**Kick-off: crop-spraying drone**

Our distributors want a small battery drone for spot spraying. Their customers are growers and spray contractors who order from a catalogue, drive to the field alone in a pickup, and do their own repairs. We plan 1,500 a year.

What it has to do:

- Carry 5 litres of spray and fly ten minutes on one pack.
- Deliver at least 1 litre a minute at 3 bar as a broad pattern. Contractors also want one extra outlet under the body for single plants, shut off by hand on the ground.
- Lift at least 1.6 times its full take-off weight, so that it can stop a descent and hold against gusts.
- Weigh no more than 9 kg with battery and empty tank.
- Pack for the road without tools, propellers left on, into 800 x 800 mm and 600 mm high, standing on its own feet.
- Live with spray mist, dust, fertiliser and a gentle rinse, between 0 and 40 °C.

What it must fit:

- The pack our customers already own: 22.2 V, 16 Ah, 2 kg, 193 x 77 x 67 mm, AS150 plug, with a protection board and a pull loop. It is changed after every flight, in gloves.
- Standard spray tips with a 15 mm flange, under caps threaded 11/16-16 UN.

Works cost should stay under C$1,600 without pack and transmitter. Where a lighter material costs more and the mass target is met without it, take the cheaper one.

We assemble, wire and flight-test here. Our regular suppliers cover castings, composites, machining, rubber, circuit boards, sheet metal, plastics by most routes, springs, extrusions, forgings, welding and finishing. Catalogue parts are welcome where they do the job.

Please come back with a layout, the load cases and a straight account of what is still unproven.

## Design

## Loads that follow from the brief

My first estimate is 7.1 kg with pack and empty tank, so 12.1 kg full. A sum by groups comes out heavier: frame and canopy 1.0, arms 4 x 0.72, legs 0.45, electronics 0.5, tank and pump 1.2, pack 2.0, together 8.0 kg. I therefore size the drives for 13 kg.

- Hover: 13 x 9.81 / 4 = 32 N per rotor.
- Full thrust: 59 N per rotor, or 4 x 59 / 127.5 = 1.85 times the weight.
- Arm at full thrust: the hinge pin is 307 mm from the rotor, so 59 x 0.307 = 18 N m.
- Landing on one leg: still to be worked out.

## Fitting rotors, pack and tank into a pickup

| Choice | Taken | Alternative | Why it loses |
|---|---|---|---|
| Rotors | four, 22 inch | six, 18 inch | same disc area (4 x 22² ≈ 6 x 18²), but two more motors, controllers and arms to pay for |
| Arms | fold down | rigid | the motor guards alone span 886 mm; the limit is 800 |
| | | fold up | the pin would sit on top, where thrust pulls the joint open, and the motors end about 385 + 307 = 692 mm up; the limit is 600 |
| Pack | in a sleeve inside the tank | on a shelf behind the tank | even laid across, its centre moves from 42 to about 180 mm aft, a steady 3.5 N m to trim out |
| Arm tube | aluminium | carbon | saves about 27 g an arm, costs more, and conducts the controller's heat poorly |

The motors stand on a 1,100 mm diagonal. Neighbouring blade tips pass 218 mm apart, and blades folded back along the arm end about 50 mm short of the hinge pin.

## A hinge that thrust holds shut

The pin lies 19 mm below the tube's axis. Thrust therefore presses the upper faces of the joint together. With the pressure centred 12 mm above the axis, the pin carries 18 / 0.031 = 580 N along the arm, and about 590 N together with the thrust itself.

The latch sees only the arm's weight: 0.72 kg taken at 0.3 m, over a 41 mm lever, is about 50 N at rest, and a few times that in a hard landing. Even 200 N bends the latch's 10 x 3.8 mm bar with only 200 x 3.4 / 24 = 28 MPa, so die-cast zinc, which yields near 220 MPa, will do.

The arm folds 75 degrees. The hinge is rolled 7 degrees so that the rear nozzles pass beside the legs.

The 25 x 1 mm tube is worst at its cross-pin hole: 59 N x 250 mm / 435 mm³ = 34 MPa, low beside the 97 MPa that 6061-T6 bears in fatigue. Its bore takes a round speed controller, which sheds its heat through the tube into the rotor's wash.

The frame's 34 mm stub is weakest at its peg holes, at about 18 MPa nominal. The holes' edges see about three times that, 54 MPa. Moist PA6-GF30 breaks near 100 MPa, but its fatigue at 40 °C has to be worked out; the stub's wall may have to grow.

## What each shaft needs

| | Needed | Available |
|---|---|---|
| Rotor, hover | about 0.75 N m (estimate) | 0.9 N m rated |
| Rotor, 59 N | 0.75 x 59/32 = 1.4 N m | 1.6 N m peak |
| Rotor speed, 59 N | 3,800 x √1.85 = 5,170 rpm | 340 x 22.2 = 7,550 rpm unloaded |
| Phase current, 59 N | 1.4 / 0.028 = 50 A | 60 A controller |
| Pump | 7.5 W / 314 rad/s = 0.024 N m, before losses | 0.06 N m rated |

The rotors are direct drive. Two 698 bearings carry each shaft, and an aluminium spacer takes the shaft screw's force past the balls. The motor screws clamp through metal sleeves, so creep of the nylon mount does not take their preload.

## Liquid round the battery

The tank is blown HDPE with a 1.8 mm wall. Rotational moulding would suit 1,500 a year, but at a typical 3 mm the shell would weigh two thirds more. The battery sleeve, filler neck, tabs, pump seat and cable guard are HDPE too, so that they weld to it. A leak at the sleeve would wet the pack, so every tank needs a pressure test.

The tank hangs from the four legs, and each leg clips into a hinge root. In flight eight clips carry tank, liquid, pack and legs: 8.65 kg x 9.81 x 1.85 / 8 = 20 N each. Should aged clips let go, all of that would fall, so a 5 mm detent pin also runs through each hinge root into its leg. Without the clips each pin carries 157 / 4 = 39 N, or 39 / (5 x 3.2) = 2.4 MPa on the root's wall. This lets tank and legs come off without a screw.

Two size 015 fan tips sit under the rear motors, 778 mm apart, and pass about 1.2 litres a minute at 3 bar. The pump is rated for 1.5 at 24 V, so it gives about 1.4 on this pack. A third tip hangs from a crossbar tied to two legs, behind a hand valve. When it is to spray alone, two blind discs, not in the model yet, take the fan tips' place under their caps.

## Pieces and how they are made

| Pieces | Material | Process and what it asks |
|---|---|---|
| Centre frame, hinge roots and caps, arm sockets, motor mounts and caps, nozzle stems, legs, blades | PA6-GF30 | injection moulded: draft, even walls, slides for side openings; hinge roots and legs drilled for the leg pins |
| Canopy, side covers | ASA | injection moulded, with drafted walls |
| Tank | HDPE | blown; filler and sump holes cut in a jig |
| Battery bay, filler neck, tabs, cable guard, pump seat | HDPE | injection moulded, welded to the tank; the filler's thread is turned |
| Nozzle hanger | PA6 | injection moulded along the bar |
| Motor base, bell, bearing spacer | 6061-T6 | turned; base and bell also milled |
| Motor shaft | stainless 303 | turned |
| Hinge pin | stainless 304 | cold headed, tapped |
| Arm tubes, crossbar | 6061-T6 | sawn; arm tubes drilled |
| Deck, propeller hub plates | 6061-T6 | laser cut flat |
| Latch; its spring | zinc; stainless 304 | die cast; coiled |
| Gaskets and pads | foam | die cut |
| Power board | FR4 | four layers, varnished |

Bought: stators and magnet rotors, bearings, speed controllers, flight electronics, pump, flow meter, fittings, tips, blind discs, filler cap, seals and fasteners.

## Leads and hoses across the fold

Hover draws 4 x 18 + 1.5 = 73.5 A. The tail socket is good for 90 A and the board terminals for 85 A. Each arm takes 18 A through a 30 A connector. Its lead runs inside stub and tube, with the slack for the fold, and a rubber bung grips it.

The 8 mm spray hoses run outside the arms. One sealed plug on the tank's saddle parts the pump and flow meter leads from the frame.

## Building and repairing it

1. Fit sockets and power board to the frame.
2. Build the motors, then the arms. Clamp on the roots, pin the arms, fit latches and bungs.
3. Add deck, seals, canopy and side covers.
4. Weld up the tank, test it under pressure, fit the pump, pin on the legs, clip the set in from below, and push a detent pin through each hinge root into its leg.
5. Add crossbar, hoses and propellers, then slide in the pack.

The eight canopy screws are reached from below once tank and legs are off. An arm comes away after its hinge screw and pin, but its lead plugs in at the board, so tank, legs, canopy and deck have to come off first.

## Check against the brief

| Target | Verdict |
|---|---|
| 5 litres | not met when filled level, to be tested with the nose up: the shape holds about 5.06 litres below the filler's lip, a thin margin for a blown part, and air caught behind the saddle takes about 145 cm² x 0.7 cm = 0.1 litre of it unless the nose is tipped up while filling; the tank must grow until 5 litres go in level, by an amount still to be worked out |
| 10 minutes | to be tested: full-tank hover throughout takes 73.5 x 10/60 = 12.3 of 16 Ah |
| 1 l/min at 3 bar | met on ratings, 1.2 l/min; its breadth in the rotors' wash is to be measured |
| Extra outlet, shut by hand | met: it has its own hand valve. With all three tips open the pressure falls below 3 bar, as they ask for 1.2 + 0.8 = 2.0 litres a minute and the pump gives 1.4; with the blind discs in, the third tip sprays its 0.8 alone, and the pump's relief valve takes the rest |
| 1.6 times take-off weight | 1.85 by design; thrust to be tested |
| 9 kg | to be weighed: 7.1 kg by first estimate, 8.0 kg by the sum of groups |
| 800 x 800 x 600 mm, no tools | met on a flat floor: about 680 mm square, 539 mm to the aerial tips |
| Pack and nozzle threads | met, once foam strips are stuck on each pack: it is then 83 x 73 mm, in a sleeve of 85 x 75 mm that narrows by 3.5 mm, so the foam gives 1.5 mm; the nozzle threads are 11/16-16 UN; the change in gloves is to be tried |
| Mist, dust, fertiliser, rinse, 0 to 40 °C | to be tested: the hull has foam seals and drains; the motors are open, with only varnish to protect the windings, and their bearings need seals, which aren't specified yet |
| C$1,600 | not costed, which has to be done before release; four rotors, aluminium tubes and moulded structure serve it |

Weak spots, all still open:

- Four rotors cannot fly home on three. Six could survive a failure, at more cost; the distributors have to say which they want.
- Full thrust draws about 18 x 1.85^1.5 = 45 A an arm. That exceeds the lasting ratings of the arm connectors, board terminals and tail socket, so it is for short bursts. Cutting one off could drop the drone, so the flight controller keeps bursts short: it is to be set to cap climb and descent at 1.5 m/s, which full thrust reaches or stops in 1.5 / (0.85 x 9.81) = 0.18 s. A test in gusts must show that no connector overheats; any that does has to give way to a larger one.
- The main rail has no fuse of its own and relies on the pack's protection board. If that board fails, a short can start a fire: the positive lead needs a fuse behind the tail socket that carries bursts of 4 x 45 + 1.5 = 182 A. That need is missed: the fuse's holder, its place in the hull and the path of the heavy lead to it have to be worked out.
- Packed, the motor guards hang only 8 mm above the ground, so it needs a flat floor, which a ribbed pickup bed isn't. The legs have to grow, for which the height limit leaves 61 mm.
- The whole tank hangs on snap clips, backed by the four leg pins. Clips and pins need a pull test after ageing in spray. Whoever forgets the pins after a repair flies on clips alone, and if those let go, 8.65 kg falls. The black pins need bright flags, which the model lacks.

## Not to be released without a main fuse

The model that follows still lacks the main fuse, the larger tank, longer legs, the blind discs, sealed bearings and flags on the leg pins. All hold up its release.

design.py (build123d, millimetres) builds the pieces and their assembly, and ends with product, the parts list, where each made piece names the folder of its shop programs. Its other words: bodies: what moves as one, the first standing still; joins: how the copies of a body hold; joints: a tree, each at 0 in the pose drawn; stops: copies that meet at the end of a range; followers: pushed along until they touch; springs: their two ends; order: each copy with the way it comes from, and how far; show: about six seconds of the product at work; limbs: a latch, tab or flap that bends as part of its piece; carries: the load of its use; yearly: how many are made in a year; spec: the ratings, loads, sizes and flows of such a product; drives: what moves each axis; tools: tool points with their payload; balances: it walks, flies, swims or balances; harnesses: wires and cables with their ends, holds and runs, cut to length; tolerances: datums, sizes and fits that matter, by piece. Part 1 of 3:

FILE: design.py
"""Five-litre crop-spraying quadcopter with folding arms. The nose points to +x."""

from functools import cache
from math import atan, cos, degrees, hypot, pi, radians, sin, sqrt, tan

from build123d import *


# Layout
ARM_Z = 366  # height of the arms' axes
ARM_ANGLES = (45, 135, 225, 315)
MOTOR_R = 550
HINGE_R = 236  # where root and socket meet
FOOT_R = 233
FOLD = 75  # folded, the motor guards hang 8 mm over the ground
HINGE_ROLL = 7  # lets a folded nozzle pass beside its leg
ROTOR_ANGLES = (-10, -2, -14, -67)
DRAFT, RIB_DRAFT, ZINC_DRAFT = 1, 0.6, 1.3
PARTING_DRAFT = 4  # of edges along which a mould's halves shut on each other
CORNER_R, RIB_ROOT_R = 1.2, 0.8  # inside corners of the mouldings, between walls and at ribs
CLAMP_GAP = 0.2  # the screws close it, and then clamp through solid lugs
M3_CLEAR, M4_CLEAR = 3.4, 4.5

# Centre frame, from the arms' plane
FRAME_WALL = 2.5
BELLY_Z, BELLY_R = -34, 72
LEDGE_Z, LEDGE_R = -10.5, 118
RING_R, RING_DRAFT, DECK_Z, STUB_WALL = 106, 0.8, 20, 4.3
STUB_D, STUB_BORE, STUB_END, STUB_DRAFT = 34, 30, 232, 0.6
COLLAR_D, COLLAR_END = 36, 118
POST_AT, POST_TOP, POST_D, POST_BORE, POST_SEAT = (91, 24), 32, 9.5, 5.4, -17.5
DECK_BOSS_AT, DECK_BOSS_D = (90, 40), 8
STUB_WALL_ANGLE = 24  # the thicker wall runs from an arm to its deck bosses
POST_WEB, DECK_WEB, DECK_WEB_AT = 3, 5, (DECK_BOSS_AT[0], DECK_BOSS_AT[1] + 0.5)  # tie posts and bosses to the ring
TAIL_X, TAIL_W, TAIL_Z, SERVICE_Y = -101, 60, -24.5, 20.5
POWER_Y, POWER_PITCH, POWER_SCREWS, POWER_L, POWER_BOOTS, POWER_HOLE = -7, 13, 33, 18, 7, 10.5  # AS150
LAMP_AT, LAMP_D, LAMP_Z = (0, -85), 35, BELLY_Z
GLAND_AT, GLAND_Z = (-28, -81), -33
GROMMET_HOLE = 9.5
VENT_AT, VENT_D, VENT_L = (28, -81), 9, 11
FLOOR_RIB, FLOOR_RIB_END, FLOOR_RIB_TOP, HUB_RIB, BOARD_POST_D = 2.2, 90, -19, (20, 16), 6.4
DRAIN_R, DRAIN_D, MIDDLE_DRAIN = 66, 2.5, 5
BOARD, BOARD_T, BOARD_Z, BOARD_HOLES, BOARD_CORNER = 88, 1.6, -23, 44, 6
ESC_SUPPLY, ESC_SIGNAL, LINK_PLUG, XT60_PITCH = (33, -33), (38, -16), (-4, 37), 7.2
TERMINALS, TERMINAL, TERMINAL_THREAD, CABLE_LUG_T = [(-36, POWER_Y + 8), (-36, POWER_Y - 8)], (10, 6.5), 5.8, 1  # M4
TERMINAL_PINS, TERMINAL_HOLE = 8.87, 1.85  # three by three solder pins
BUNG_R, BUNG_D, BUNG_L, BUNG_HOLE = RING_R - 6, 28.2, 12, 6.5
LINK_NETS = ("+5V", "GND", "M1", "M2", "M3", "M4", "PUMP", "FLOW", "VSENSE", "LAMP")
VOLTS, HOVER_AMPS, PHASE_AMPS = 22.2, 18, 32  # for each rotor at 13 kg; the phase current is that of the rated 0.9 N m at 340 rpm/V
MAIN_AMPS = 4 * HOVER_AMPS + 1.5
DECK_D, DECK_T = 208, 1.5
INSERT = (4, 6)  # M3
PILOT = 2.5  # for 2.9 screws in plastic
GASKET_W, GASKET_T, GASKET_FITTED = 6, 3, 2

# Canopy
SKIN = 2
DOME_R, DOME_Z, DOME_H, DOME_FULL = 117, LEDGE_Z + GASKET_FITTED, 80, 3.2
CROWN_FOOT, CROWN_HEAD, CROWN_TOP, CROWN_SHIFT = (83, 60), (50, 108), 120, 3
CROWN_ROUND = (150, 90)  # radii of the top, along and across
SCOOP_Y, SEAM_OFF, SEAM, JOGGLE = 38, 10, 0.6, 7
BEAD_H, BEAD_OUT = 8, 0.8
AERIAL_AT, AERIAL_Z, AERIAL_BOSS = 76, 60, 13
AERIAL_L = 110

# Arm root and hinge, from the middle of the hinge's face
ROOT_L, ROOT_D = 71, 40
FLANGE_D, FLANGE_T, ROOT_FLANGE, CAP_FLANGE, FLANGE_FOOT = 47, 4, 5, 6, -29
WIRE_WAY, WAY_FLARE = 24, 1.2
ROOT_SCREWS, ROOT_SCREW_Y, ROOT_LUG = (-62, -20), 23.5, 8
ROOT_PEG_D, ROOT_PEG_X = 8, -53
PIN_X, PIN_Z, PIN_D = 7, -19, 5
KNUCKLE_Y, EAR_T, EAR_PLAY = 14, 4.2, 0.2
KEEL_R, HEEL_FROM, HEEL_X, HEEL_Z = 6.8, 28, 40, -38
CATCH_Y, CATCH_Z, CATCH_GRIP = KNUCKLE_Y + 0.25, HEEL_Z + 3.2, 0.7  # where the root's catch holds the folded heel
CATCH_FROM, CATCH_TIP, CATCH_FACE, CATCH_W = -24.5, -47, 18.8, 8.5
STOP_YS, STOP_W, STOP_X = (-7.5, 15), 4, (-13, -1.5)  # the root's ribs on which the folded knuckles land
SOCKET_L, SOCKET_D, SOCKET_BORE, BAND_L = 72, 32, 25.25, 13
SLIT_W, SLIT_L, CROSS_PIN, CROSS_PIN_X = 1.8, 19, (4, 30), 64
LATCH_X, LATCH_Z, LATCH_W, LATCH_T, LATCH_PIN, LATCH_OPEN = 15, 20.5, 10, 3.8, 4, 10
LATCH_SPRING_X, LATCH_SPRING = 29, (5, 0.6, 7)  # outside, wire, fitted length
TUBE_D, TUBE_WALL, TUBE_END = 25, 1, 20
TUBE_L = MOTOR_R + TUBE_END - HINGE_R - FLANGE_T
ESC_D, ESC_X, PHASE_PITCH, PHASE_Z = TUBE_D - 2 * TUBE_WALL - 0.3, (-75, 5), 5.5, -6  # from the motor's axis

# Leg, from where its axis meets the floor
LEG_H, LEG_LEAN = 324, 25
LEG_TOP, LEG_FOOT = (31, 23), (17, 17)
LEG_WALL, LEG_TOP_WALL, LEG_WEB, LEG_RIB, LEG_BAYS, LEG_BAY_R = 2.4, 4, 2.2, 1.5, 10, 1.4
FOOT = [(0, 9, 45, 28), (3.5, 9, 47, 30), (7, 2, 30, 25), (8, 0, 14, 14)]  # height, shift, length, width
SOLE_HOLLOW = [(-0.5, 8, 37, 22), (4.5, 1, 21, 17)]
CLIP_W, CLIP_T, CLIP_ROOT, CLIP_Z, BARB = 14, 2.8, 291, 333, 2
WINDOW_Z, WINDOW_H = CLIP_Z - ARM_Z - 0.25, 7
LUG_R, LUG_Z, LUG_T, TANK_PIN_R = 172, 226, 4, 183
LEG_PLAY, LEG_GRIP, LEG_SOCKET_WALL = 0.2, 0.04, 3.2  # the socket's ribs cross the play and grip
LEG_PIN_Y, LEG_PIN_Z, LEG_PIN_GRIP = 5, 335, 8  # beside the leg's web; it holds the leg should the clips let go

# Motor mount, from where the motor's axis meets the tube's
MOUNT_X, MOUNT_D, SEAT_Z, MOUNT_WALL = (-30, 22), 30, 16, 2.5
GUARD_R, GUARD_SHIFT, GUARD_FROM, GUARD_Z = 52, 3, -10, (11, 24)
GUARD_EYE_D, GUARD_EYE_Z = 6, 18.5
GUSSET_T, GUSSET_FULL = 2.4, 30
MOTOR_HOLES, BOSS_TIE, MOUNT_CORING = (27, 42), 4, 5.5
MOUNT_PEG_X, MOUNT_PEG_D, MOUNT_PEG_L, CAP_LUG = -20, 5, 3, 4
MOUNT_BOSS, LIMITER_D, LIMITER_L = 9.4, 5, SEAT_Z + CAP_LUG - CLAMP_GAP
STEM_D, STEM_BORE, STEM_FIN, STEM_Z, STEM_END, PORT_Z = 16, 10, 14, -47, -64, -27
ADAPTER_D, ADAPTER_L, ADAPTER_HEX = 12, 12, 3  # M12 x 1
NOZZLE_D, NOZZLE_PITCH = 17.46, 1.588  # 11/16-16 UN, whose crests pass the 15 mm flange of a tip

# Motor, from the underside of its base
MOTOR_D, MOTOR_H = 68, 39
BASE_D, BASE_T, NECK_D, NECK_H, SHOULDER_D = 58, 5, 24, 31, 28
BASE_VENT_D, BASE_VENT_R, BASE_VENTS, LEAD_NOTCH = 10, 21.5, (90, 160, 200, 270), (16, 14, 3.5)
BEARING, BEARING_ZS, BEARING_LAND = (8, 19, 6), (6, 25), 17  # 698
BEARING_SEAT, JOURNAL_D = BEARING[1] - 0.01, BEARING[0] - 0.01  # M7 and g6
SPACER_BORE, SPACER_D, SPACER_L = BEARING[0] + 0.1, 11, BEARING_ZS[1] - BEARING_ZS[0] - BEARING[2]
SPACER_COLLAR = (BEARING_LAND - 0.8, 3)
STATOR_D, STATOR_Z, STATOR_H, SLOTS, POLES, AIR_GAP = 62, 12, 15, 24, 28, 0.4
CAN_BORE, CAN_Z = 65.2, (8, 31)
BELL_T, BELL_HUB_D, BELL_VENT_D, BELL_VENTS, BELL_EDGE = 2.5, 27, 12, 6, 4
BELL_BORE, BELL_NOSE, BELL_SPIGOT, BELL_LIP = 61, 11, CAN_BORE - 0.04, CAN_Z[1] - 2
SHAFT_HEAD, SHAFT_THREAD = (11, 2.5), 8

# Propeller, 22 x 8 inches
PROP_R, PROP_PITCH, PIVOT_R = 280, 203, 22
HUB_T, HUB_END, HUB_SCREWS = 3, 17, 20
EYE_D, EYE_T, PIVOT_D, PIVOT_L, BUSH_D = 20, 5.6, 5, 22, 8
WASHER_BORE, WASHER_D, WASHER_T, WAVE_GAP = 8.4, 16, 0.8, 0.8
HUB_GAP = EYE_T + 2 * WASHER_T + WAVE_GAP  # the bolt clamps both plates on the bush; a wave washer sets the friction
BLADE_Z = HUB_GAP - WASHER_T - EYE_T / 2
BLADE_EDGE, BLADE_FOLD, BLADE_STOWED = 0.9, (-103, 150), 80
BLADE = [(27, 15, 4.6, 0), (35, 16, 4.5, 0), (46, 22, 4.2, 0.3), (60, 35, 4, 0.7), (78, 46, 4, 0.93), (100, 49, 3.9, 1), (130, 46, 3.6, 1), (165, 41, 3.2, 1),
         (200, 35, 2.7, 1), (230, 29, 2.3, 1), (255, 23, 1.9, 1), (271, 17, 1.6, 1), (PROP_R, 10, 1.3, 1)]  # radius, chord, thickness, share of the pitch

# Tank: a faceted core, rounded by TANK_ROUND all over
TANK_ROUND, TANK_WALL = 16, 1.8
TANK_ROWS = [(211, 16, 16, 4), (249, 123.5, 123.5, 22), (268, 124, 124, 22), (284, 123.5, 123.5, 22), (329, 108, 86, 8)]  # z, half length, half width, corner
SADDLE, TAIL_NOTCH = (295, 70, 88), (303, 54, 70)  # floor, half width there and at the top
BAY_Z, BAY_X, BAY_DEPTH, BAY_MOUTH, BAY_WALL, BAY_DRAFT = 268, -143, 198, (85, 75), 2, 0.5
TANK_MOUTH = [size + 2 * (BAY_WALL + 3.8) for size in BAY_MOUTH]  # outside; the bay enters even an unstretched wall
REST_X, REST_D = 42, 24  # a cone in the tank's floor that carries the bay's closed end
RUNNER = (180, 20, 3)
TRAY_L, TRAY_H = 35, 30
NOSE_X, NOSE_RISE, NOSE_W, FILLER_RISE = 154, 38, 54, 17.5  # the filler's seat
FILLER_TILT, FILLER_D, FILLER_L, FILLER_BORE, FILLER_FLANGE = 45, 44, 46, 38, 47
FILLER_PITCH, FILLER_THREAD, FILLER_TURNED, FILLER_LEAD, FILLER_HOLE = 3, 16, 21, 1, 42
SUMP_Z, SUMP_HOLE = TANK_ROWS[0][0] - TANK_ROUND, 16
TAB_FROM, TAB_TO, TAB_T, TAB_PAD = 112, 191, 4.4, 20
BAND_X, BAND_W, BAND_H, BAND_WALL = -28, 26, 8, 1.6
BATTERY = (193, 77, 67)
HANDLE, HANDLE_Z = (30, 56, 16), 46
PAD_T = 12

# Pump and plumbing
PUMP_AT, PUMP_TILT = (-43, 0, 167), 12
PUMP_FEET, PUMP_FOOT_Y, PUMP_FOOT_Z, PUMP_PILOT = (-54, -20), 29, 24, 2.3
PIPE_Y, HOSE_D = 42, 8
PLUG_IN_D = HOSE_D + 0.08  # a push-fit stem, as its collet grips it
BAR_D, BAR_WALL, BAR_L, BAR_Z = 16, 1, 552, 141
HANGER_W, HANGER_WALL, HANGER_DROP, NOZZLE_EAR = 14, 2.5, 15, 4
HANGER_SLIT = NOZZLE_EAR + 1  # the collar grips the bar before its lugs reach the ear

# Deck equipment
CONTROLLER, CONTROLLER_PAD = (46, 70, 16), 3
CONTROLLER_PORTS = {"link": (10, (6, 35, 8), (0, 1, 0)), "service": (4, (-12, 35, 8), (0, 1, 0)), "radio": (5, (-14, 0, 16), (0, 0, 1)), "satellite": (6, (10, -18, 16), (0, 0, 1))}  # JST GH: pins, place, way
RADIO, RADIO_X, RADIO_PORT = (30, 48, 13), -62, (5, (5, 0, 13), (0, 0, 1))
MAST_X, MAST_H = 31, 60

UP, DOWN, OUT, IN, LEFT, RIGHT = (0, 0, 1), (0, 0, -1), (1, 0, 0), (-1, 0, 0), (0, 1, 0), (0, -1, 0)
ON_BASE = (Align.CENTER, Align.CENTER, Align.MIN)
CUT, KEEP = Mode.SUBTRACT, Mode.INTERSECT
SIDES = (1, -1)


# Features that many pieces use

def slope(angle):
    return tan(radians(angle))


def rod(at, way, d, length, draft=0, mode=Mode.ADD):
    """A round boss or hole, at one place or at each of a list; it narrows by its draft."""
    with Locations(*(Plane(origin=p, z_dir=way) for p in (at if isinstance(at, list) else [at]))):
        if draft:
            Cone(d / 2, d / 2 - length * slope(draft), length, align=ON_BASE, mode=mode)
        else:
            Cylinder(d / 2, length, align=ON_BASE, mode=mode)


def lifted(places, z):
    return [(x, y, z) for x, y in places]


def box_points(x0, x1, y0, y1):
    return [(x0, y0), (x1, y0), (x1, y1), (x0, y1)]


def centred(w, h, x=0, y=0):
    return box_points(x - w / 2, x + w / 2, y - h / 2, y + h / 2)


def slab(plane, points, depth, draft=0, r=0, both=False, mode=Mode.ADD):
    """An outline with corners of radius r, extruded from its plane; it narrows by its draft."""
    with BuildSketch(plane) as outline:
        Polygon(*points, align=None)
        if r:
            fillet(outline.vertices(), r)
    extrude(outline.sketch, abs(depth), dir=plane.z_dir * (1 if depth > 0 else -1), both=both, taper=draft, mode=mode)


def turned(points, mode=Mode.ADD):
    """An outline of radii and heights, revolved about z."""
    with BuildSketch(Plane.XZ) as outline:
        Polygon(*points, align=None)
    revolve(outline.sketch, Axis.Z, mode=mode)


def creases(body, inside=True):
    """A body's sharp inside corners, or its sharp outside edges."""
    flanks = {}
    for face in body.faces():
        for edge in face.edges():
            flanks.setdefault(edge, []).append(face.normal_at(edge @ 0.5))
    return ShapeList(edge for edge, normals in flanks.items() if normals[0].cross(normals[-1]).dot(edge % 0.5) * SIDES[inside] > 0.2)


def off_axis(edge):
    return hypot(*tuple(edge @ 0.5)[:2])


def level(z):
    return Plane.XY.offset(z)


def side_plane(y):
    return Plane.XZ.offset(-y)


def end_plane(x):
    return Plane.YZ.offset(x)


def swung(x, y, angle):
    return tuple(Vector(x, y).rotate(Axis.Z, angle))[:2]


def beside_arms(x, y):
    return [swung(x, s * y, a) for a in ARM_ANGLES for s in SIDES]


def facing_out(places):
    return [Plane((*at, 0), x_dir=(*at, 0), z_dir=UP) for at in places]


def corners(w, h):
    return [(s * w / 2, t * h / 2) for s in SIDES for t in SIDES]


POSTS, DECK_BOSSES, BOARD_POSTS = beside_arms(*POST_AT), beside_arms(*DECK_BOSS_AT), corners(BOARD_HOLES, BOARD_HOLES)
POST_FOOT = POST_D + 2 * (POST_TOP - DECK_Z) * slope(RIB_DRAFT)  # where it passes the deck
QUARTERS = (0, 90, 180, 270)


# Centre body

def arch_half(r, z):
    return r / cos(radians(PARTING_DRAFT)) - z * slope(PARTING_DRAFT)


def arch(r, foot):
    """A half round on leaning legs: a stub's collar, its seal, and the opening over them."""
    x, z = swung(r, 0, PARTING_DRAFT)
    with BuildSketch() as outline:
        with BuildLine():
            ThreePointArc((x, z), (0, r), (-x, z))
            Polyline((-x, z), (-arch_half(r, foot), foot), (arch_half(r, foot), foot), (x, z))
        make_face()
    return outline.sketch


@cache
def wells(inset):
    """The flats in the bowl for tail sockets, lamp, cable outlet and vent."""
    top = LEDGE_Z - FRAME_WALL + 1
    with BuildPart() as flats:
        slab(level(BELLY_Z + inset), box_points(TAIL_X + inset, -50, inset - TAIL_W / 2, TAIL_W / 2 - inset), top - BELLY_Z - inset, -DRAFT, r=max(3 - inset, CORNER_R))
        rod((*LAMP_AT, LAMP_Z + inset), UP, LAMP_D - 2 * inset, top - LAMP_Z - inset, -DRAFT)
        rod(lifted((GLAND_AT, VENT_AT), GLAND_Z + inset), UP, 19 - 2 * inset, top - GLAND_Z - inset, -DRAFT)
        if inset:
            fillet(flats.edges().filter_by_position(Axis.Z, BELLY_Z, GLAND_Z + inset + 1), 1)
    return flats.part


def bowl_profile(inset):
    return [(0, BELLY_Z + inset), (BELLY_R - 0.7, BELLY_Z + inset), (RING_R - inset - 0.5, LEDGE_Z - FRAME_WALL - 0.6)]


@cache
def tub(inset):
    """The frame's bowl with its ledge and ring; inset, it ends within their walls."""
    under = LEDGE_Z - FRAME_WALL
    with BuildPart() as bowl:
        if inset:
            turned([*bowl_profile(inset), (RING_R - inset, DECK_Z + 1), (0, DECK_Z + 1)])
        else:
            turned([(0, BELLY_Z), (BELLY_R, BELLY_Z), (RING_R + 3, under), (LEDGE_R, under), (LEDGE_R, LEDGE_Z), (RING_R, LEDGE_Z), (RING_R - 0.4, DECK_Z), (0, DECK_Z)])
        add(wells(inset))
    return bowl.part


@cache
def ribbed_dish():
    """The room over the bowl's floor, less the ribs from the middle to each arm and the board's posts on them."""
    middle, foot, rim = (Vector(point) for point in bowl_profile(FRAME_WALL))
    past = rim + (rim - foot) / 10
    floor, under_board, above = BELLY_Z + 1, BOARD_Z - 4, FLOOR_RIB_TOP + 3
    with BuildPart() as ribs:
        with BuildSketch(level(floor)):
            Circle(HUB_RIB[0] / 2)
            with PolarLocations(FLOOR_RIB_END / 2, 4, ARM_ANGLES[0]):
                Rectangle(FLOOR_RIB_END, FLOOR_RIB)
            Circle(HUB_RIB[1] / 2, mode=CUT)
            with Locations(*facing_out(BOARD_POSTS)):
                Circle(BOARD_POST_D / 2 + (BOARD_Z - floor) * slope(RIB_DRAFT))
        extrude(amount=above - floor)
        draft(ribs.faces().filter_by(Plane.XY, reverse=True), level(floor), RIB_DRAFT)
    with BuildPart() as headroom:
        turned([(0, under_board), (0.7 * BOARD, under_board), (0.7 * BOARD + 14, FLOOR_RIB_TOP), (FLOOR_RIB_END + 1, FLOOR_RIB_TOP), (FLOOR_RIB_END + 1, above + 1), (0, above + 1)])
        rod(lifted(BOARD_POSTS, BOARD_Z), DOWN, BOARD_POST_D, BOARD_Z - floor, -RIB_DRAFT, CUT)
    with BuildPart() as dish:
        with BuildSketch(Plane.XZ) as profile:
            Polygon(middle, foot, past, (past.X, POST_TOP), (0, POST_TOP), align=None)
            fillet(profile.vertices().sort_by_distance(foot)[0], FRAME_WALL)
        revolve(axis=Axis.Z)
        add(ribs.part, mode=CUT)
        fillet(creases(dish, inside=False).filter_by_position(Axis.Z, BELLY_Z, FLOOR_RIB_TOP), RIB_ROOT_R)
        add(headroom.part)
    return dish.part


@cache
def frame_room():
    """The room in the bowl, round the posts and bosses that stand along its ring."""
    with BuildPart() as room:
        with BuildSketch(level(DECK_Z)):
            Circle(RING_R - FRAME_WALL)
            with PolarLocations(0, 4, ARM_ANGLES[0]):  # the ring is thicker where an arm bends it
                Polygon((0, 0), *(swung(2 * RING_R, 0, -s * STUB_WALL_ANGLE) for s in SIDES), align=None, mode=CUT)
            Circle(RING_R - STUB_WALL)
            with Locations(*facing_out(POSTS)):
                Circle(POST_FOOT / 2, mode=CUT)
                Rectangle(POST_D, POST_WEB, align=(Align.MIN, Align.CENTER), mode=CUT)
            with Locations(*facing_out(DECK_BOSSES)):
                Circle(DECK_BOSS_D / 2, mode=CUT)
            with Locations(*facing_out(beside_arms(*DECK_WEB_AT))):
                Rectangle(DECK_BOSS_D, DECK_WEB, align=(Align.MIN, Align.CENTER), mode=CUT)
        extrude(amount=BELLY_Z - DECK_Z)
        draft(room.faces().filter_by(Plane.XY, reverse=True), level(DECK_Z), -RING_DRAFT)
        add(ribbed_dish(), mode=KEEP)
        fillet(creases(room, inside=False).filter_by_position(Axis.Z, BELLY_Z, DECK_Z - 1).filter_by(lambda e: off_axis(e) > FLOOR_RIB_END - 2), 0.3 * FRAME_WALL)
        add(wells(FRAME_WALL))
    return room.part


@cache
def make_centre_frame(drilled=True):
    floor = BELLY_Z + 1
    with BuildPart() as stub:
        rod((RING_R - 6, 0, 0), OUT, STUB_D, STUB_END - RING_R + 6)
        extrude(end_plane(RING_R - 6) * arch(COLLAR_D / 2, LEDGE_Z - 1), COLLAR_END - RING_R + 6)
        chamfer(stub.edges().sort_by(Axis.X)[-1], 0.5)
        for way in (UP, DOWN):
            rod((HINGE_R + ROOT_PEG_X, 0, 0), way, ROOT_PEG_D + 0.2, STUB_D, mode=CUT)
    with BuildPart() as bore:
        slab(level(LEDGE_Z - 6), box_points(RING_R, COLLAR_END - 3.5, 2 - COLLAR_D / 2, COLLAR_D / 2 - 2), 14, DRAFT, r=CORNER_R)  # the collar is cored from below
        rod((RING_R - 1, 0, 0), OUT, STUB_D + 0.4, 20, mode=CUT)
        rod((STUB_END, 0, 0), IN, STUB_BORE, STUB_END - RING_R + 6, STUB_DRAFT)
    with BuildPart() as holes:
        rod(lifted(POSTS, POST_TOP), DOWN, POST_BORE, POST_TOP - POST_SEAT - 3, RIB_DRAFT)
        rod(lifted(POSTS, POST_SEAT), UP, M3_CLEAR, 3)
        rod(lifted(POSTS, POST_SEAT), DOWN, 6.4, 10, -DRAFT)  # reached with the legs and tank unclipped
        rod(lifted(DECK_BOSSES, DECK_Z), DOWN, *INSERT)
        rod(lifted(DECK_BOSSES, DECK_Z - INSERT[1]), DOWN, INSERT[0] - 0.3, 10, RIB_DRAFT)
        rod(lifted(DECK_BOSSES, 1), DOWN, INSERT[0], 1 - floor, -RIB_DRAFT)
        rod(lifted(BOARD_POSTS, BOARD_Z), DOWN, PILOT, 9, RIB_DRAFT)
        rod((*LAMP_AT, LAMP_Z - 1), UP, 12.4, FRAME_WALL + 2)
        rod((*GLAND_AT, GLAND_Z - 1), UP, GROMMET_HOLE, FRAME_WALL + 2)
        for y, d in TAIL_HOLES if drilled else ():
            rod((TAIL_X - 2, y, TAIL_Z), OUT, d, 7)
        if drilled:
            rod((0, 0, BELLY_Z), UP, MIDDLE_DRAIN, FRAME_WALL)
        rod([(*swung(DRAIN_R, 0, a), BELLY_Z) for a in QUARTERS], UP, DRAIN_D, FRAME_WALL)  # a drain between each two ribs
        rod((*VENT_AT, GLAND_Z - VENT_L), UP, VENT_D - 5, VENT_L + FRAME_WALL, 3)  # the barometer breathes through this spout
    with BuildPart() as frame:
        add(tub(0))
        rod((*VENT_AT, GLAND_Z), DOWN, VENT_D, VENT_L, DRAFT)
        add([stub.part.rotate(Axis.Z, a) for a in ARM_ANGLES])
        ring_feet = creases(frame).filter_by(lambda e: (e @ 0.5).Z > LEDGE_Z - 0.1 and off_axis(e) < RING_R + 0.1)
        fillet(ring_feet, CORNER_R)
        add(frame_room(), mode=CUT)
        with Locations(*(place.offset(DECK_Z) for place in facing_out(POSTS))):
            Cone(POST_FOOT / 2, POST_D / 2, POST_TOP - DECK_Z, align=ON_BASE)
        for y in (POWER_Y + s * POWER_SCREWS / 2 + t * 3.8 for s in SIDES for t in SIDES):  # traps for the power socket's nuts
            slab(level(floor), box_points(TAIL_X + 1, TAIL_X + 5.5, y - 1, y + 1), TAIL_Z + 3 - floor, RIB_DRAFT)
        add([holes.part, *(bore.part.rotate(Axis.Z, a) for a in ARM_ANGLES)], mode=CUT)
    return frame.part


TAIL_HOLES = [(POWER_Y + s * apart / 2, d) for apart, d in ((POWER_PITCH, POWER_HOLE), (POWER_SCREWS, M3_CLEAR)) for s in SIDES] + [(SERVICE_Y, 8.2)]


@cache
def make_deck():
    with BuildPart() as deck:
        with BuildSketch():
            Circle(DECK_D / 2)
            for x, y in POSTS:
                SlotCenterPoint((x * 1.1, y * 1.1), (x, y), POST_D + 2, mode=CUT)
            with Locations(*DECK_BOSSES):
                Circle(M3_CLEAR / 2, mode=CUT)
            with Locations((MAST_X, 0)):
                Circle(M4_CLEAR / 2, mode=CUT)
            with PolarLocations(69, 3, -90, 270):
                RectangleRounded(38, 44, 10, mode=CUT)
        extrude(amount=DECK_T)
    return deck.part


@cache
def dome(inset):
    """The canopy's dome, inset from its skin; it runs on below the rim."""
    r, h = DOME_R - inset, DOME_H - inset
    rises = (0, 0.2, 0.4, 0.58, 0.73, 0.85, 0.93, 0.975, 0.995, 1)
    points = [((r - 1.4 * t) * (1 - t**DOME_FULL) ** (1 / DOME_FULL), DOME_Z + h * t) for t in rises]
    points[0] = (r + 0.1, DOME_Z - 4)
    with BuildPart() as body:
        with BuildSketch(Plane.XZ):
            with BuildLine():
                Spline(*points, tangents=[(-slope(DRAFT), 1), (-1, 0)])
                Polyline(points[-1], (0, points[0][1]), points[0])
            make_face()
        revolve(axis=Axis.Z)
    return body.part


@cache
def scoop(inset, r=0):
    """The quarter toward -y that a side cover takes; its walls lean out, and form the hollow in the crown."""
    high = 150
    shift = inset + 1.5 - high * slope(DRAFT)
    back, off = SCOOP_Y + shift, (SEAM_OFF + shift) * sqrt(2)
    with BuildPart() as wedge:
        slab(level(DOME_Z - 10 + high), [(back - off, -back), (off - back, -back), (off - 140, -140), (140 - off, -140)], -high, DRAFT)
        if r:
            fillet(wedge.edges().filter_by(lambda e: abs((e % 0).Z) > 0.9).group_by(Axis.Y)[-1], r)
    return wedge.part


@cache
def hood(inset, rounded=False):
    """Dome, crown and aerial bosses, with the recesses for the side covers; inset by the skin and rounded, the room under them."""
    along, across = (r - inset for r in CROWN_ROUND)
    top, lean = CROWN_TOP - inset, (CROWN_FOOT[0] - CROWN_HEAD[0]) / (CROWN_HEAD[1] - CROWN_FOOT[1])
    start = CROWN_FOOT[1] - 15
    foot = CROWN_FOOT[0] - inset * hypot(1, lean) + (CROWN_FOOT[1] - start) * lean
    with BuildPart() as recess:
        add(scoop(-inset, SKIN + inset))
        add(dome(SKIN + GASKET_FITTED + inset), mode=CUT)
        if not inset:
            fillet(creases(recess, inside=False).filter_by(lambda e: DOME_Z < e.center().Z < CROWN_TOP and e.center().Y > -DOME_R), SKIN / 2)
    with BuildPart() as boss:
        rod((-AERIAL_AT * sqrt(2), 0, AERIAL_Z - inset), DOWN, AERIAL_BOSS - 1.8 * inset, AERIAL_Z - inset - 2, -DRAFT)
        if rounded:
            fillet(boss.edges().sort_by(Axis.Z)[-1], SKIN / 4)  # leaves the seat for the aerial socket's flange
    with BuildPart() as body:
        with BuildSketch(level(top - across)):
            with BuildLine():
                sag = along - sqrt(along**2 - 100**2)
                ThreePointArc((-100, across - sag), (0, across), (100, across - sag))
                Polyline((100, across - sag), (100, 0), (-100, 0), (-100, across - sag))
            make_face()
        revolve(axis=Axis((0, 0, top - across), OUT))
        rod((CROWN_SHIFT, 0, start), UP, 2 * foot, CROWN_TOP + 5 - start, degrees(atan(lean)), KEEP)
        add(dome(inset))
        if rounded:
            fillet(body.faces().filter_by(GeomType.CONE).edges().filter_by(GeomType.LINE, reverse=True), 1.5 * SKIN)
        add([recess.part, recess.part.rotate(Axis.Z, 180)], mode=CUT)
        if rounded:
            fillet(creases(body, inside=False).filter_by_position(Axis.Z, DOME_Z, CROWN_TOP), SKIN / 2)
        add([boss.part.rotate(Axis.Z, a) for a in ARM_ANGLES])
        if not inset:
            fillet(body.edges().filter_by(GeomType.BSPLINE).filter_by(lambda e: e.is_closed), SKIN / 2)  # the bosses' feet
    return body.part


@cache
def rim_cuts():
    """All below the canopy's rim, and the arches over the four stubs."""
    opening = arch(COLLAR_D / 2 + GASKET_FITTED, DOME_Z - 1)
    with BuildPart() as cuts:
        slab(level(DOME_Z), centred(300, 300), -30)
        for a in ARM_ANGLES:
            extrude(Plane.YZ.rotated((0, 0, a)).offset(RING_R - 4) * opening, DOME_R)
    return cuts.part


def cover_bosses(places):
    with BuildPart() as bosses:
        for at in places:
            rod((*at, POST_TOP), UP, 8, 30, -RIB_DRAFT)
            rod((*at, POST_TOP), UP, *INSERT, mode=CUT)
            rod((*at, POST_TOP + INSERT[1]), UP, INSERT[0] - 0.3, 12, RIB_DRAFT, CUT)
        add(dome(SKIN / 2), mode=KEEP)
    return bosses.part


@cache
def make_canopy():
    with BuildPart() as canopy:
        add(hood(0))
        add(hood(SKIN, rounded=True), mode=CUT)
        add([scoop(JOGGLE), scoop(JOGGLE).rotate(Axis.Z, 180)], mode=CUT)
        add(rim_cuts(), mode=CUT)
        add(cover_bosses([(x, y) for x, y in POSTS if abs(x) > abs(y)]))
        fillet(canopy.edges(Select.NEW), RIB_ROOT_R)
        for s in SIDES:
            rod((-AERIAL_AT, s * AERIAL_AT, AERIAL_Z), DOWN, 6.5, SKIN, mode=CUT)  # SMA bulkhead
    return canopy.part


@cache
def make_side_cover():
    bead = DOME_R + BEAD_OUT
    with BuildPart() as cover:
        add(dome(0))
        turned([(0, DOME_Z - 1), (bead, DOME_Z - 1), (bead - 0.2, DOME_Z + BEAD_H - 1), (bead - 0.7, DOME_Z + BEAD_H), (bead - 2.2, DOME_Z + BEAD_H + 1.5), (0, DOME_Z + BEAD_H + 1.5)])
        add(dome(SKIN), mode=CUT)
        add(scoop(SEAM), mode=KEEP)
        add(rim_cuts(), mode=CUT)
        add(cover_bosses([(x, y) for x, y in POSTS if -y > abs(x)]))
    return cover.part


@cache
def make_lap_seal():
    """Foam tape on the canopy's ledge, from one arch seal to the next; the side cover squeezes it."""
    with BuildPart() as seal:
        add(dome(SKIN + GASKET_FITTED - GASKET_T))
        add(dome(SKIN + GASKET_FITTED), mode=CUT)
        add(scoop(JOGGLE - GASKET_W - 0.2), mode=KEEP)
        add(scoop(JOGGLE - 0.2), mode=CUT)
        add(rim_cuts(), mode=CUT)
    return seal.part


@cache
def make_rim_gasket():
    off = arch_half(COLLAR_D / 2 + GASKET_T, LEDGE_Z) * sqrt(2)
    with BuildPart() as gasket:
        with BuildSketch():
            Circle(DOME_R)
            Circle(DOME_R - GASKET_W, mode=CUT)
            Polygon((off, 0), (off + 130, -130), (off + 130, 130), align=None, mode=KEEP)
        extrude(amount=GASKET_T)
    return gasket.part


@cache
def make_controller_pad():
    with BuildPart() as pad:
        slab(Plane.XY, centred(CONTROLLER[0] - 4, CONTROLLER[1] - 4), CONTROLLER_PAD, r=4)
    return pad.part


# Arm root, hinge and latch

LEG_X = FOOT_R - LEG_LEAN - HINGE_R
LEG_PIN_X = LEG_X - LEG_TOP[0] / 2 - LEG_PLAY - LEG_SOCKET_WALL - 0.18  # under the pin's head, clear of the socket's draft
ROOT_HOLES = [(x, s * ROOT_SCREW_Y) for x in ROOT_SCREWS for s in SIDES]
EAR_Y = KNUCKLE_Y + EAR_PLAY + EAR_T
CHEEK_Y = LATCH_W / 2 + 3


def clamp_lugs(holes, z, height, d, inner):
    """A lug for each screw of a split clamp, tied in to the pipe."""
    for x, y in holes:
        with BuildSketch(level(z)) as lug:
            with Locations((x, y)):
                Circle(d / 2)
            Polygon(*box_points(x - d / 2, x + d / 2, *sorted((y, inner * y / abs(y)))), align=None)
        extrude(lug.sketch, abs(height), dir=UP if height > 0 else DOWN, taper=DRAFT)


@cache
def stub_seat():
    """The room for the stub, whose end bears on the lips of root and cap."""
    with BuildPart() as seat:
        rod((-ROOT_L - 40, 0, 0), OUT, STUB_D, ROOT_L + 40)
        slab(Plane.XZ, [(-ROOT_L - 40, -18), (-FLANGE_T, -18), (0.25 - FLANGE_T, 0), (-FLANGE_T, 18), (-ROOT_L - 40, 18)], 18, both=True, mode=KEEP)
    return seat.part


def wire_way(d, way):
    """Through a hinge's flange, flared where the leads bend over it."""
    rod((0, 0, 0), way, d, FLANGE_T, DRAFT, CUT)
    rod((0, 0, 0), way, d + 2 * WAY_FLARE, 2.5 * WAY_FLARE, 35, CUT)


def folded(x, z, angle=FOLD):
    """Where a point of the socket lies with the arm folded."""
    out, up = swung(x - PIN_X, z - PIN_Z, -angle)
    return (PIN_X + out, PIN_Z + up)


@cache
def make_hinge_root(reamed=True):
    split_z, mouth = -CLAMP_GAP / 2, LEG_H - ARM_Z
    w, t = (size + 2 * LEG_PLAY for size in LEG_TOP)
    deep = -8 - mouth
    with BuildPart() as sleeve:
        rod((-ROOT_L, 0, 0), OUT, ROOT_D, ROOT_L - 1)
        split(bisect_by=Plane((-ROOT_L, 0, 0), z_dir=(1, 0, slope(RIB_DRAFT))))
    with BuildPart() as ears:
        for s in SIDES:
            slab(end_plane(0), centred(EAR_T, 13.4, s * (EAR_Y - EAR_T / 2), PIN_Z), 2 * PIN_X, RIB_DRAFT)
        with BuildSketch(Plane.XZ):
            with Locations((PIN_X, PIN_Z)):
                Circle(6.5)
            Polygon((0, PIN_Z - 6.6), (PIN_X, PIN_Z - 6.5), (PIN_X, PIN_Z + 6.5), (0, PIN_Z + 6.6), align=None)
        extrude(amount=EAR_Y + 1, both=True, mode=KEEP)
        if reamed:
            rod((PIN_X, -EAR_Y, PIN_Z), LEFT, PIN_D, 2 * EAR_Y, mode=CUT)
    with BuildPart() as heel_room:
        slab(Plane.XZ, [folded(x, z) for x, z in box_points(0, HEEL_X, HEEL_Z - 10, CATCH_Z)], 40, both=True)
    catch_tip = CATCH_Y / cos(radians(HINGE_ROLL)) - CATCH_TIP * slope(HINGE_ROLL)
    with BuildPart() as catch:  # a tapered spring finger down one side of the flange
        slab(end_plane(0), [(CATCH_FACE - 0.3, split_z), (CATCH_FACE, CATCH_FROM), (catch_tip, CATCH_TIP), (22, CATCH_TIP), (22.6, split_z)], -CATCH_W)
        slab(Plane.XZ, [(0, CATCH_TIP - 1), (0, split_z), (-CATCH_W, split_z), (0.5 - CATCH_W, CATCH_TIP - 1)], 30, both=True, mode=KEEP)
        add(heel_room.part.rotate(Axis.X, HINGE_ROLL), mode=CUT)
    with BuildPart() as flange:
        slab(end_plane(0), [(-23.4, split_z), (-22.5, FLANGE_FOOT + 2), (-20, FLANGE_FOOT), (CATCH_FACE - 1.8, FLANGE_FOOT), (CATCH_FACE - 1.5, CATCH_FROM), (20, CATCH_FROM), (20, split_z)], -ROOT_FLANGE)
        slab(Plane.XZ, [(0, FLANGE_FOOT), (0, split_z), (-ROOT_FLANGE, split_z), (0.3 - ROOT_FLANGE, FLANGE_FOOT)], 30, both=True, mode=KEEP)
    with BuildPart() as stop_ribs:  # they tie the flange to the leg's socket, and stop the folded arm far from its pin
        for y in STOP_YS:
            slab(level(mouth), box_points(*STOP_X, y - STOP_W / 2, y + STOP_W / 2), deep, -RIB_DRAFT)
        keel = keel_outline().rotate(Axis((PIN_X, 0, PIN_Z), LEFT), FOLD).rotate(Axis.X, HINGE_ROLL)
        extrude(keel, EAR_Y, both=True, mode=CUT)
    with BuildPart() as root:
        add(stop_ribs.part)
        slab(level(mouth), centred(w + 2 * LEG_SOCKET_WALL, t + 2 * LEG_SOCKET_WALL, LEG_X), deep, -RIB_DRAFT, r=3)
        slab(level(mouth), centred(w, t, LEG_X), deep, RIB_DRAFT, mode=CUT)
        for rib in (centred(w + 1, 6, LEG_X), *(centred(2.2, t + 1, LEG_X + s * (LEG_TOP[0] / 2 - LEG_TOP_WALL + 1.2)) for s in SIDES)):
            slab(level(mouth), rib, deep, -RIB_DRAFT)
        slab(level(mouth), centred(*(size - 2 * LEG_GRIP for size in LEG_TOP), LEG_X), deep, RIB_DRAFT, mode=CUT)  # six ribs are left, a taper seat for the leg
        slab(level(-12), box_points(LEG_X + w / 2 + 1, -2, -1.3, 1.3), -15, RIB_DRAFT)
        add(sleeve.part)
        split(bisect_by=level(split_z), keep=Keep.BOTTOM)
        clamp_lugs(ROOT_HOLES, split_z, -ROOT_LUG, 8.4, STUB_D / 2 - 2)
        add([flange.part, catch.part])
        add(stub_seat(), mode=CUT)
        rod((ROOT_PEG_X, 0, -STUB_D / 2 - 0.5), UP, ROOT_PEG_D, 3)
        wire_way(WIRE_WAY, IN)
        add(ears.part.rotate(Axis.X, HINGE_ROLL))
        for at in ROOT_HOLES:
            rod((*at, split_z), DOWN, 4, ROOT_LUG, mode=CUT)
        slab(Plane.XZ, centred(CLIP_W + 1, WINDOW_H, LEG_X, WINDOW_Z + WINDOW_H / 2), t / 2 + LEG_SOCKET_WALL + 1, both=True, mode=CUT)  # windows for the leg's clips
        if reamed:
            rod((LEG_PIN_X - 1, LEG_PIN_Y, LEG_PIN_Z - ARM_Z), OUT, 6.2, 6, mode=CUT)  # the leg pin's ball passes, its head doesn't
    return root.part


@cache
def make_root_cap():
    """Thrust presses the socket through this flange on the stub's end; the latch hooks behind it."""
    split_z = CLAMP_GAP / 2
    with BuildPart() as cap:
        rod((0, 0, 0), IN, FLANGE_D, CAP_FLANGE)
        slab(Plane.XZ, [(0, 0), (0, 30), (0.35 - CAP_FLANGE, 30), (-CAP_FLANGE, 0)], 30, both=True, mode=KEEP)
        rod((0, 0, 0), IN, ROOT_D, ROOT_L)
        slab(Plane.XZ, [(0, split_z), (0, 30), (0.35 - ROOT_L, 30), (-ROOT_L, split_z)], 30, both=True, mode=KEEP)
        clamp_lugs(ROOT_HOLES, split_z, CAP_LUG, 8.4, STUB_D / 2 - 2)
        add(stub_seat(), mode=CUT)
        wire_way(WIRE_WAY, IN)
        rod((ROOT_PEG_X, 0, STUB_D / 2 + 0.5), DOWN, ROOT_PEG_D, 3)
        for at in ROOT_HOLES:
            rod((*at, split_z), UP, M3_CLEAR, CAP_LUG, mode=CUT)
    return cap.part


def keel_outline():
    """Behind the knuckle runs the edge that lies on the root's flange when the arm is folded."""
    stop = [folded(x, z, -FOLD) for x, z in ((PIN_X - KEEL_R, PIN_Z), (0, PIN_Z - 3), (0, FLANGE_FOOT - 3))]
    with BuildSketch(Plane.XZ) as outline:
        with BuildLine():
            RadiusArc((PIN_X - KEEL_R, PIN_Z), stop[0], -KEEL_R)
            Polyline(*stop, (HEEL_FROM, HEEL_Z), (HEEL_X, HEEL_Z + 0.7), (HEEL_X + 2, HEEL_Z + 3), (HEEL_X - 2, HEEL_Z + 6),
                     (HEEL_FROM + 2, HEEL_Z + 8), (HEEL_FROM + 2, -21), (55, -19), (55, -5), (0, -5), (0, PIN_Z), (PIN_X - KEEL_R, PIN_Z))
        make_face()
    return outline.sketch


@cache
def make_arm_socket(reamed=True):
    with BuildPart() as keel:  # two knuckles that run on as ribs, and the heel between them
        for s in SIDES:
            slab(end_plane(0), box_points(*sorted((s * KNUCKLE_Y, s * (KNUCKLE_Y - EAR_T))), -45, -4), 56, RIB_DRAFT)
        slab(end_plane(0), box_points(1 - KNUCKLE_Y, KNUCKLE_Y - 1, -45, HEEL_Z + 3.5), 56, RIB_DRAFT)
        extrude(keel_outline(), KNUCKLE_Y + 1, both=True, mode=KEEP)
        bead = [(-2, -2.6), (-0.3, -2.6), (CATCH_GRIP, -0.9), (CATCH_GRIP, -0.6), (-0.9, 0.7), (-2, 0.7)]  # it clicks behind the root's catch
        slab(end_plane(HEEL_FROM), [(CATCH_Y + y, CATCH_Z + z) for y, z in bead], 6, RIB_DRAFT)
    with BuildPart() as cheeks:
        for s in SIDES:
            slab(end_plane(0), box_points(*sorted((s * CHEEK_Y, s * (LATCH_W / 2 + 0.2))), 10, 30), 50, RIB_DRAFT)
        slab(Plane.XZ, [(0, 10), (50, 10), (50, 14.5), (LATCH_X + 3, 25), (0, 25.3)], 10, both=True, mode=KEEP)
    with BuildPart() as socket:
        rod((0, 0, 0), OUT, FLANGE_D, FLANGE_T, DRAFT)
        slab(end_plane(0), [(-30, -30), (30, -30), (30, -10), (KNUCKLE_Y - 1, -10), (KNUCKLE_Y - 1, PIN_Z), (1 - KNUCKLE_Y, PIN_Z), (1 - KNUCKLE_Y, -10), (-30, -10)], FLANGE_T, -DRAFT, mode=CUT)
        rod((0, 0, 0), OUT, SOCKET_D, SOCKET_L, RIB_DRAFT)
        add([keel.part, cheeks.part])
        rod((SOCKET_L, 0, 0), IN, TUBE_D - 0.2, SOCKET_L - FLANGE_T, RIB_DRAFT, CUT)
        wire_way(TUBE_D - 2 * TUBE_WALL - 0.4, OUT)
        slab(end_plane(SOCKET_L), centred(SLIT_W, SOCKET_D + 2), -SLIT_L, RIB_DRAFT, mode=CUT)  # lets the ear clamp close the mouth on the tube
        if reamed:
            rod(CROSS_PIN_AT, CROSS_PIN_WAY, CROSS_PIN[0], SOCKET_D, mode=CUT)
            rod((PIN_X, -EAR_Y, PIN_Z), LEFT, PIN_D, 2 * EAR_Y, mode=CUT)
            rod((LATCH_X, -CHEEK_Y, LATCH_Z), LEFT, LATCH_PIN, 2 * CHEEK_Y, mode=CUT)
            rod((FLANGE_T, 0, 0), OUT, SOCKET_BORE, SOCKET_L, mode=CUT)
            rod((FLANGE_T, 0, 0), IN, SOCKET_BORE, 2, 59, CUT)
        rod((LATCH_SPRING_X, 0, SPRING_SEAT), UP, LATCH_SPRING[0] + 0.4, 5, mode=CUT)
    return socket.part


SPRING_SEAT = 14.5
CROSS_PIN_WAY = Vector(LEFT).rotate(Axis.X, -HINGE_ROLL)  # level in the rolled socket: the pin sets the motor upright, and keeps the tube in
CROSS_PIN_AT = Vector(CROSS_PIN_X, 0, 0) - CROSS_PIN_WAY * SOCKET_D / 2


@cache
def make_latch(drilled=True):
    """About its pin. The hook drops behind the flange of the root cap; its nose is a lead-in."""
    catch, over, tail = -CAP_FLANGE - LATCH_X, FLANGE_D / 2 - LATCH_Z, SPRING_SEAT + LATCH_SPRING[2] - LATCH_Z
    with BuildPart() as latch:
        slab(Plane.XZ, [(catch, over), (catch, 0), (catch - 1.5, 0), (catch - 5.5, over + 1), (catch - 4, over + LATCH_T), (0, over + LATCH_T), (12, tail + 3), (31, tail + 2.2),
                        (31, tail - 0.6), (20, tail), (3, tail), (-3, tail), (-5, over)], LATCH_W / 2, ZINC_DRAFT, both=True)
        for way in (LEFT, RIGHT):
            rod((0, 0, 0), way, 2 * LATCH_PIN, LATCH_W / 2, ZINC_DRAFT)
        if drilled:
            rod((0, -LATCH_W / 2, 0), LEFT, LATCH_PIN + 0.2, LATCH_W, mode=CUT)
        rod((LATCH_SPRING_X - LATCH_X, 0, tail + 0.5), DOWN, 3.2, 2.5, 5)
    return latch.part


@cache
def make_latch_spring():  # drawn as the sleeve that its coils fill
    d, wire, length = LATCH_SPRING
    return ring(d - 2 * wire, d, length)


PIN_L, PIN_HEAD, PIN_SHANK, PIN_THREAD = 2 * EAR_Y + 0.2, (10, 2), PIN_D - 0.1, 7


@cache
def make_hinge_pin():
    r = PIN_SHANK / 2
    with BuildPart() as pin:
        turned([(0, -PIN_HEAD[1]), (PIN_HEAD[0] / 2, -PIN_HEAD[1]), (PIN_HEAD[0] / 2, 0), (r, 0), (r, PIN_L - 0.3), (r - 0.3, PIN_L), (0, PIN_L)])
        rod((0, 0, PIN_L), DOWN, 3, PIN_THREAD, mode=CUT)
        rod((0, 0, PIN_L), DOWN, 2.5, PIN_THREAD + 2, mode=CUT)
    return pin.part


TUBE_PEG = TUBE_L - TUBE_END + MOUNT_PEG_X


@cache
def make_arm_tube():
    with BuildPart() as tube:
        rod((0, 0, 0), OUT, TUBE_D, TUBE_L)
        rod((0, 0, 0), OUT, TUBE_D - 2 * TUBE_WALL, TUBE_L, mode=CUT)
        rod((TUBE_PEG, 0, -TUBE_D), UP, MOUNT_PEG_D + 0.2, 2 * TUBE_D, mode=CUT)
        rod((CROSS_PIN_X - FLANGE_T, -TUBE_D, 0), LEFT, CROSS_PIN[0], 2 * TUBE_D, mode=CUT)
    return tube.part


# Leg and crossbar

def leg_taper(z):
    """The leg's top narrows as its socket does."""
    return max(z - LEG_H, 0) * slope(RIB_DRAFT)


def leg_edge(z, side, inset=0):
    """A point on the leg's outer (1) or inner (-1) edge."""
    share = min(z / LEG_H, 1)
    return (-LEG_LEAN * share + side * ((LEG_FOOT[0] + (LEG_TOP[0] - LEG_FOOT[0]) * share) / 2 - leg_taper(z) - inset), z)


def leg_half(z):
    return (LEG_FOOT[1] + (LEG_TOP[1] - LEG_FOOT[1]) * min(z / CLIP_ROOT, 1)) / 2 - leg_taper(z)


LEG_END = ARM_Z - 16
CLIP_FACE = LEG_TOP[1] / 2 - 0.3  # sunk between the flanges, so that a hand round the leg doesn't press it
BAR_OFF = leg_half(BAR_Z) + BAR_D / 2


@cache
def clip_rooms():
    """The room behind each clip, into which a finger squeezes it."""
    with BuildPart() as rooms:
        for s in SIDES:
            slab(level(CLIP_ROOT), box_points(-LEG_LEAN - CLIP_W / 2 - 1.3, -LEG_LEAN + CLIP_W / 2 + 1.3, *sorted((s * (LEG_WEB / 2 - 0.05), s * (CLIP_FACE - CLIP_T)))), 90, -0.5)
        fillet(rooms.edges() - rooms.edges().group_by(Axis.Z)[-1], CORNER_R)
    return rooms.part


def foot_body(rows):
    with BuildPart() as foot:
        for z, shift, length, width in rows:
            with BuildSketch(level(z)):
                with Locations((shift, 0)):
                    Ellipse(length / 2, width / 2)
        loft(ruled=True)
    return foot.part


@cache
def sole_hollow():
    with BuildPart() as hollow:
        add(foot_body(SOLE_HOLLOW))
        fillet(hollow.edges().sort_by(Axis.Z)[-1], CORNER_R)
    return hollow.part

@cache
def make_leg(drilled=True):
    half, face = LEG_TOP[1] / 2, CLIP_FACE
    knots = [leg_edge(13 + (CLIP_ROOT - 17) * k / LEG_BAYS, SIDES[k % 2]) for k in range(LEG_BAYS + 1)]
    with BuildSketch() as bays:
        Polygon(leg_edge(10, -1, LEG_WALL), leg_edge(10, 1, LEG_WALL), leg_edge(CLIP_ROOT - 2.5, 1, LEG_WALL), leg_edge(CLIP_ROOT - 2.5, -1, LEG_WALL), align=None)
        for a, b in zip(knots, knots[1:]):
            SlotCenterPoint((Vector(a) + Vector(b)) / 2, b, LEG_RIB, mode=CUT)
        Polygon(*(leg_edge(z, s, wall) for s in SIDES for z, wall in ((CLIP_ROOT + 1.5, LEG_WALL), (LEG_H, LEG_TOP_WALL), (ARM_Z, LEG_TOP_WALL))[::s]), align=None)
        fillet(bays.vertices(), LEG_BAY_R)
    with BuildPart() as pockets:
        extrude(side_plane(half) * bays.sketch, half - LEG_WEB / 2, taper=RIB_DRAFT)
        fillet(pockets.edges().group_by(Axis.Y)[0], LEG_WEB / 2)
    with BuildPart() as leg:
        slab(Plane.XZ, [*(leg_edge(z, 1) for z in (4, LEG_H, LEG_END)), *(leg_edge(z, -1) for z in (LEG_END, LEG_H, 4))], half + 1, DRAFT, both=True)
        slab(Plane.YZ, [(s * leg_half(z), z) for s in SIDES for z in (0, CLIP_ROOT, LEG_H, ARM_Z)[::s]], 60, both=True, mode=KEEP)
        tip = LUG_R - FOOT_R
        slab(Plane.XZ, [(tip, LUG_Z - 10), (tip + 26, LUG_Z - 10), leg_edge(LUG_Z - 20, -1, 1), leg_edge(LUG_Z + 34, -1, 1), (tip + 14, LUG_Z + 14), (tip, LUG_Z + 7)], LUG_T / 2, both=True)
        fillet(creases(leg).group_by(SortBy.LENGTH, tol_digits=1)[-1], CORNER_R)  # along the lug
        add(foot_body(FOOT))
        add([pockets.part, pockets.part.mirror(Plane.XZ), sole_hollow()], mode=CUT)
        for s in SIDES:
            tongue = [(face - CLIP_T - 0.2, CLIP_ROOT - 1), (face, CLIP_ROOT - 1), (face, LEG_H - 14), (face - 0.4, LEG_H - 11), (face - 0.4, LEG_H - 5), (face, LEG_H - 2),
                      (face, CLIP_Z), (half + BARB, CLIP_Z), (half + BARB, CLIP_Z + 1), (face - 0.2, CLIP_Z + 6), (face - CLIP_T - 0.2, CLIP_Z + 6)]
            slab(end_plane(-LEG_LEAN), [(s * y, z) for y, z in tongue][::s], CLIP_W / 2, both=True)
        add(clip_rooms(), mode=CUT)
        rod((-60, 0, ARM_Z), OUT, ROOT_D, 60, mode=CUT)
        rod((TANK_PIN_R - FOOT_R, -LUG_T / 2, LUG_Z), LEFT, 5.2, LUG_T, mode=CUT)
        if drilled:
            rod((LEG_PIN_X + HINGE_R - FOOT_R, LEG_PIN_Y, LEG_PIN_Z), OUT, 5.2, LEG_PIN_GRIP + 1, mode=CUT)
    return leg.part


@cache
def make_crossbar():
    with BuildPart() as bar:
        rod((-BAR_L / 2, 0, 0), OUT, BAR_D, BAR_L)
        rod((-BAR_L / 2, 0, 0), OUT, BAR_D - 2 * BAR_WALL, BAR_L, mode=CUT)
    return bar.part


@cache
def make_nozzle_hanger(drilled=True):
    with BuildPart() as hanger:
        for way in (OUT, IN):
            rod((0, 0, 0), way, BAR_D + 2 * HANGER_WALL, HANGER_W / 2, RIB_DRAFT)
        slab(Plane.YZ, box_points(-HANGER_SLIT / 2 - HANGER_WALL, HANGER_SLIT / 2 + HANGER_WALL, -HANGER_DROP - 4.5, 0), HANGER_W / 2, RIB_DRAFT, both=True)
        for way in (OUT, IN):
            rod((0, 0, 0), way, BAR_D, HANGER_W / 2, -0.5, CUT)
        slab(Plane.YZ, box_points(-HANGER_SLIT / 2, HANGER_SLIT / 2, -30, 0), HANGER_W / 2, -0.5, both=True, mode=CUT)
        if drilled:
            rod((0, -10, -HANGER_DROP), LEFT, M3_CLEAR, 20, mode=CUT)
    return hanger.part


# Motor mount and nozzle stem

MOUNT_HOLES = corners(*MOTOR_HOLES)
MOUNT_PART = SEAT_Z - MOUNT_WALL / 2


@cache
def tube_seat():
    """The room for the tube; the lip beyond it keeps the leads off the sawn edge."""
    r, lip = TUBE_D / 2, TUBE_D / 2 - TUBE_WALL - 0.3
    with BuildPart() as seat:
        with BuildSketch():
            Polygon((-70, 0), (40, 0), (40, lip), (TUBE_END + 0.8, lip), (TUBE_END + 0.4, r), (-70, r), align=None)
        revolve(axis=Axis.X)
    return seat.part


@cache
def mount_saddle():
    """The block over the tube with its gussets and screw bosses, blended into the mount's floor; upside down, from the floor's underside."""
    under = SEAT_Z - MOUNT_WALL
    depth, half = under - CLAMP_GAP / 2, MOUNT_D / 2 + 0.2
    with BuildPart() as saddle:
        with BuildSketch() as plan:
            Polygon(*box_points(MOUNT_X[0], GUARD_R + 6, -half, half), align=None)
            Polygon(*box_points(MOUNT_X[1], GUARD_R + 6, GUSSET_T - half, half - GUSSET_T), align=None, mode=CUT)
            Rectangle(GUSSET_T, 2 * GUARD_R + 8)
            with GridLocations(MOTOR_HOLES[0], 0, 2, 1):
                Rectangle(BOSS_TIE, MOTOR_HOLES[1])
            with Locations(*MOUNT_HOLES):
                Circle(MOUNT_BOSS / 2)
            fillet(plan.vertices().filter_by(lambda v: abs(v.X) <= MOUNT_X[1] and abs(v.Y) < MOTOR_HOLES[1] / 2), RIB_ROOT_R + 0.1)
        extrude(amount=depth)
        draft(saddle.faces().filter_by(Plane.XY, reverse=True), Plane.XY, DRAFT)
        rod((0, 0, 0), DOWN, 2 * GUARD_R + 24, MOUNT_WALL / 2)
        fillet(creases(saddle), RIB_ROOT_R)
        with BuildSketch(Plane.XZ.rotated((0, 0, -100))):  # the gussets run out toward the guard
            Polygon((GUSSET_FULL, under), (GUARD_R, under - GUARD_Z[0] - 1), (GUARD_R + 5, -MOUNT_WALL), (GUARD_R + 5, under), align=None)
        revolve(axis=Axis.Z, revolution_arc=200, mode=CUT)
        rod((GUARD_SHIFT, 0, -1), UP, 2 * GUARD_R - 3, depth + 1, mode=KEEP)
    return saddle.part
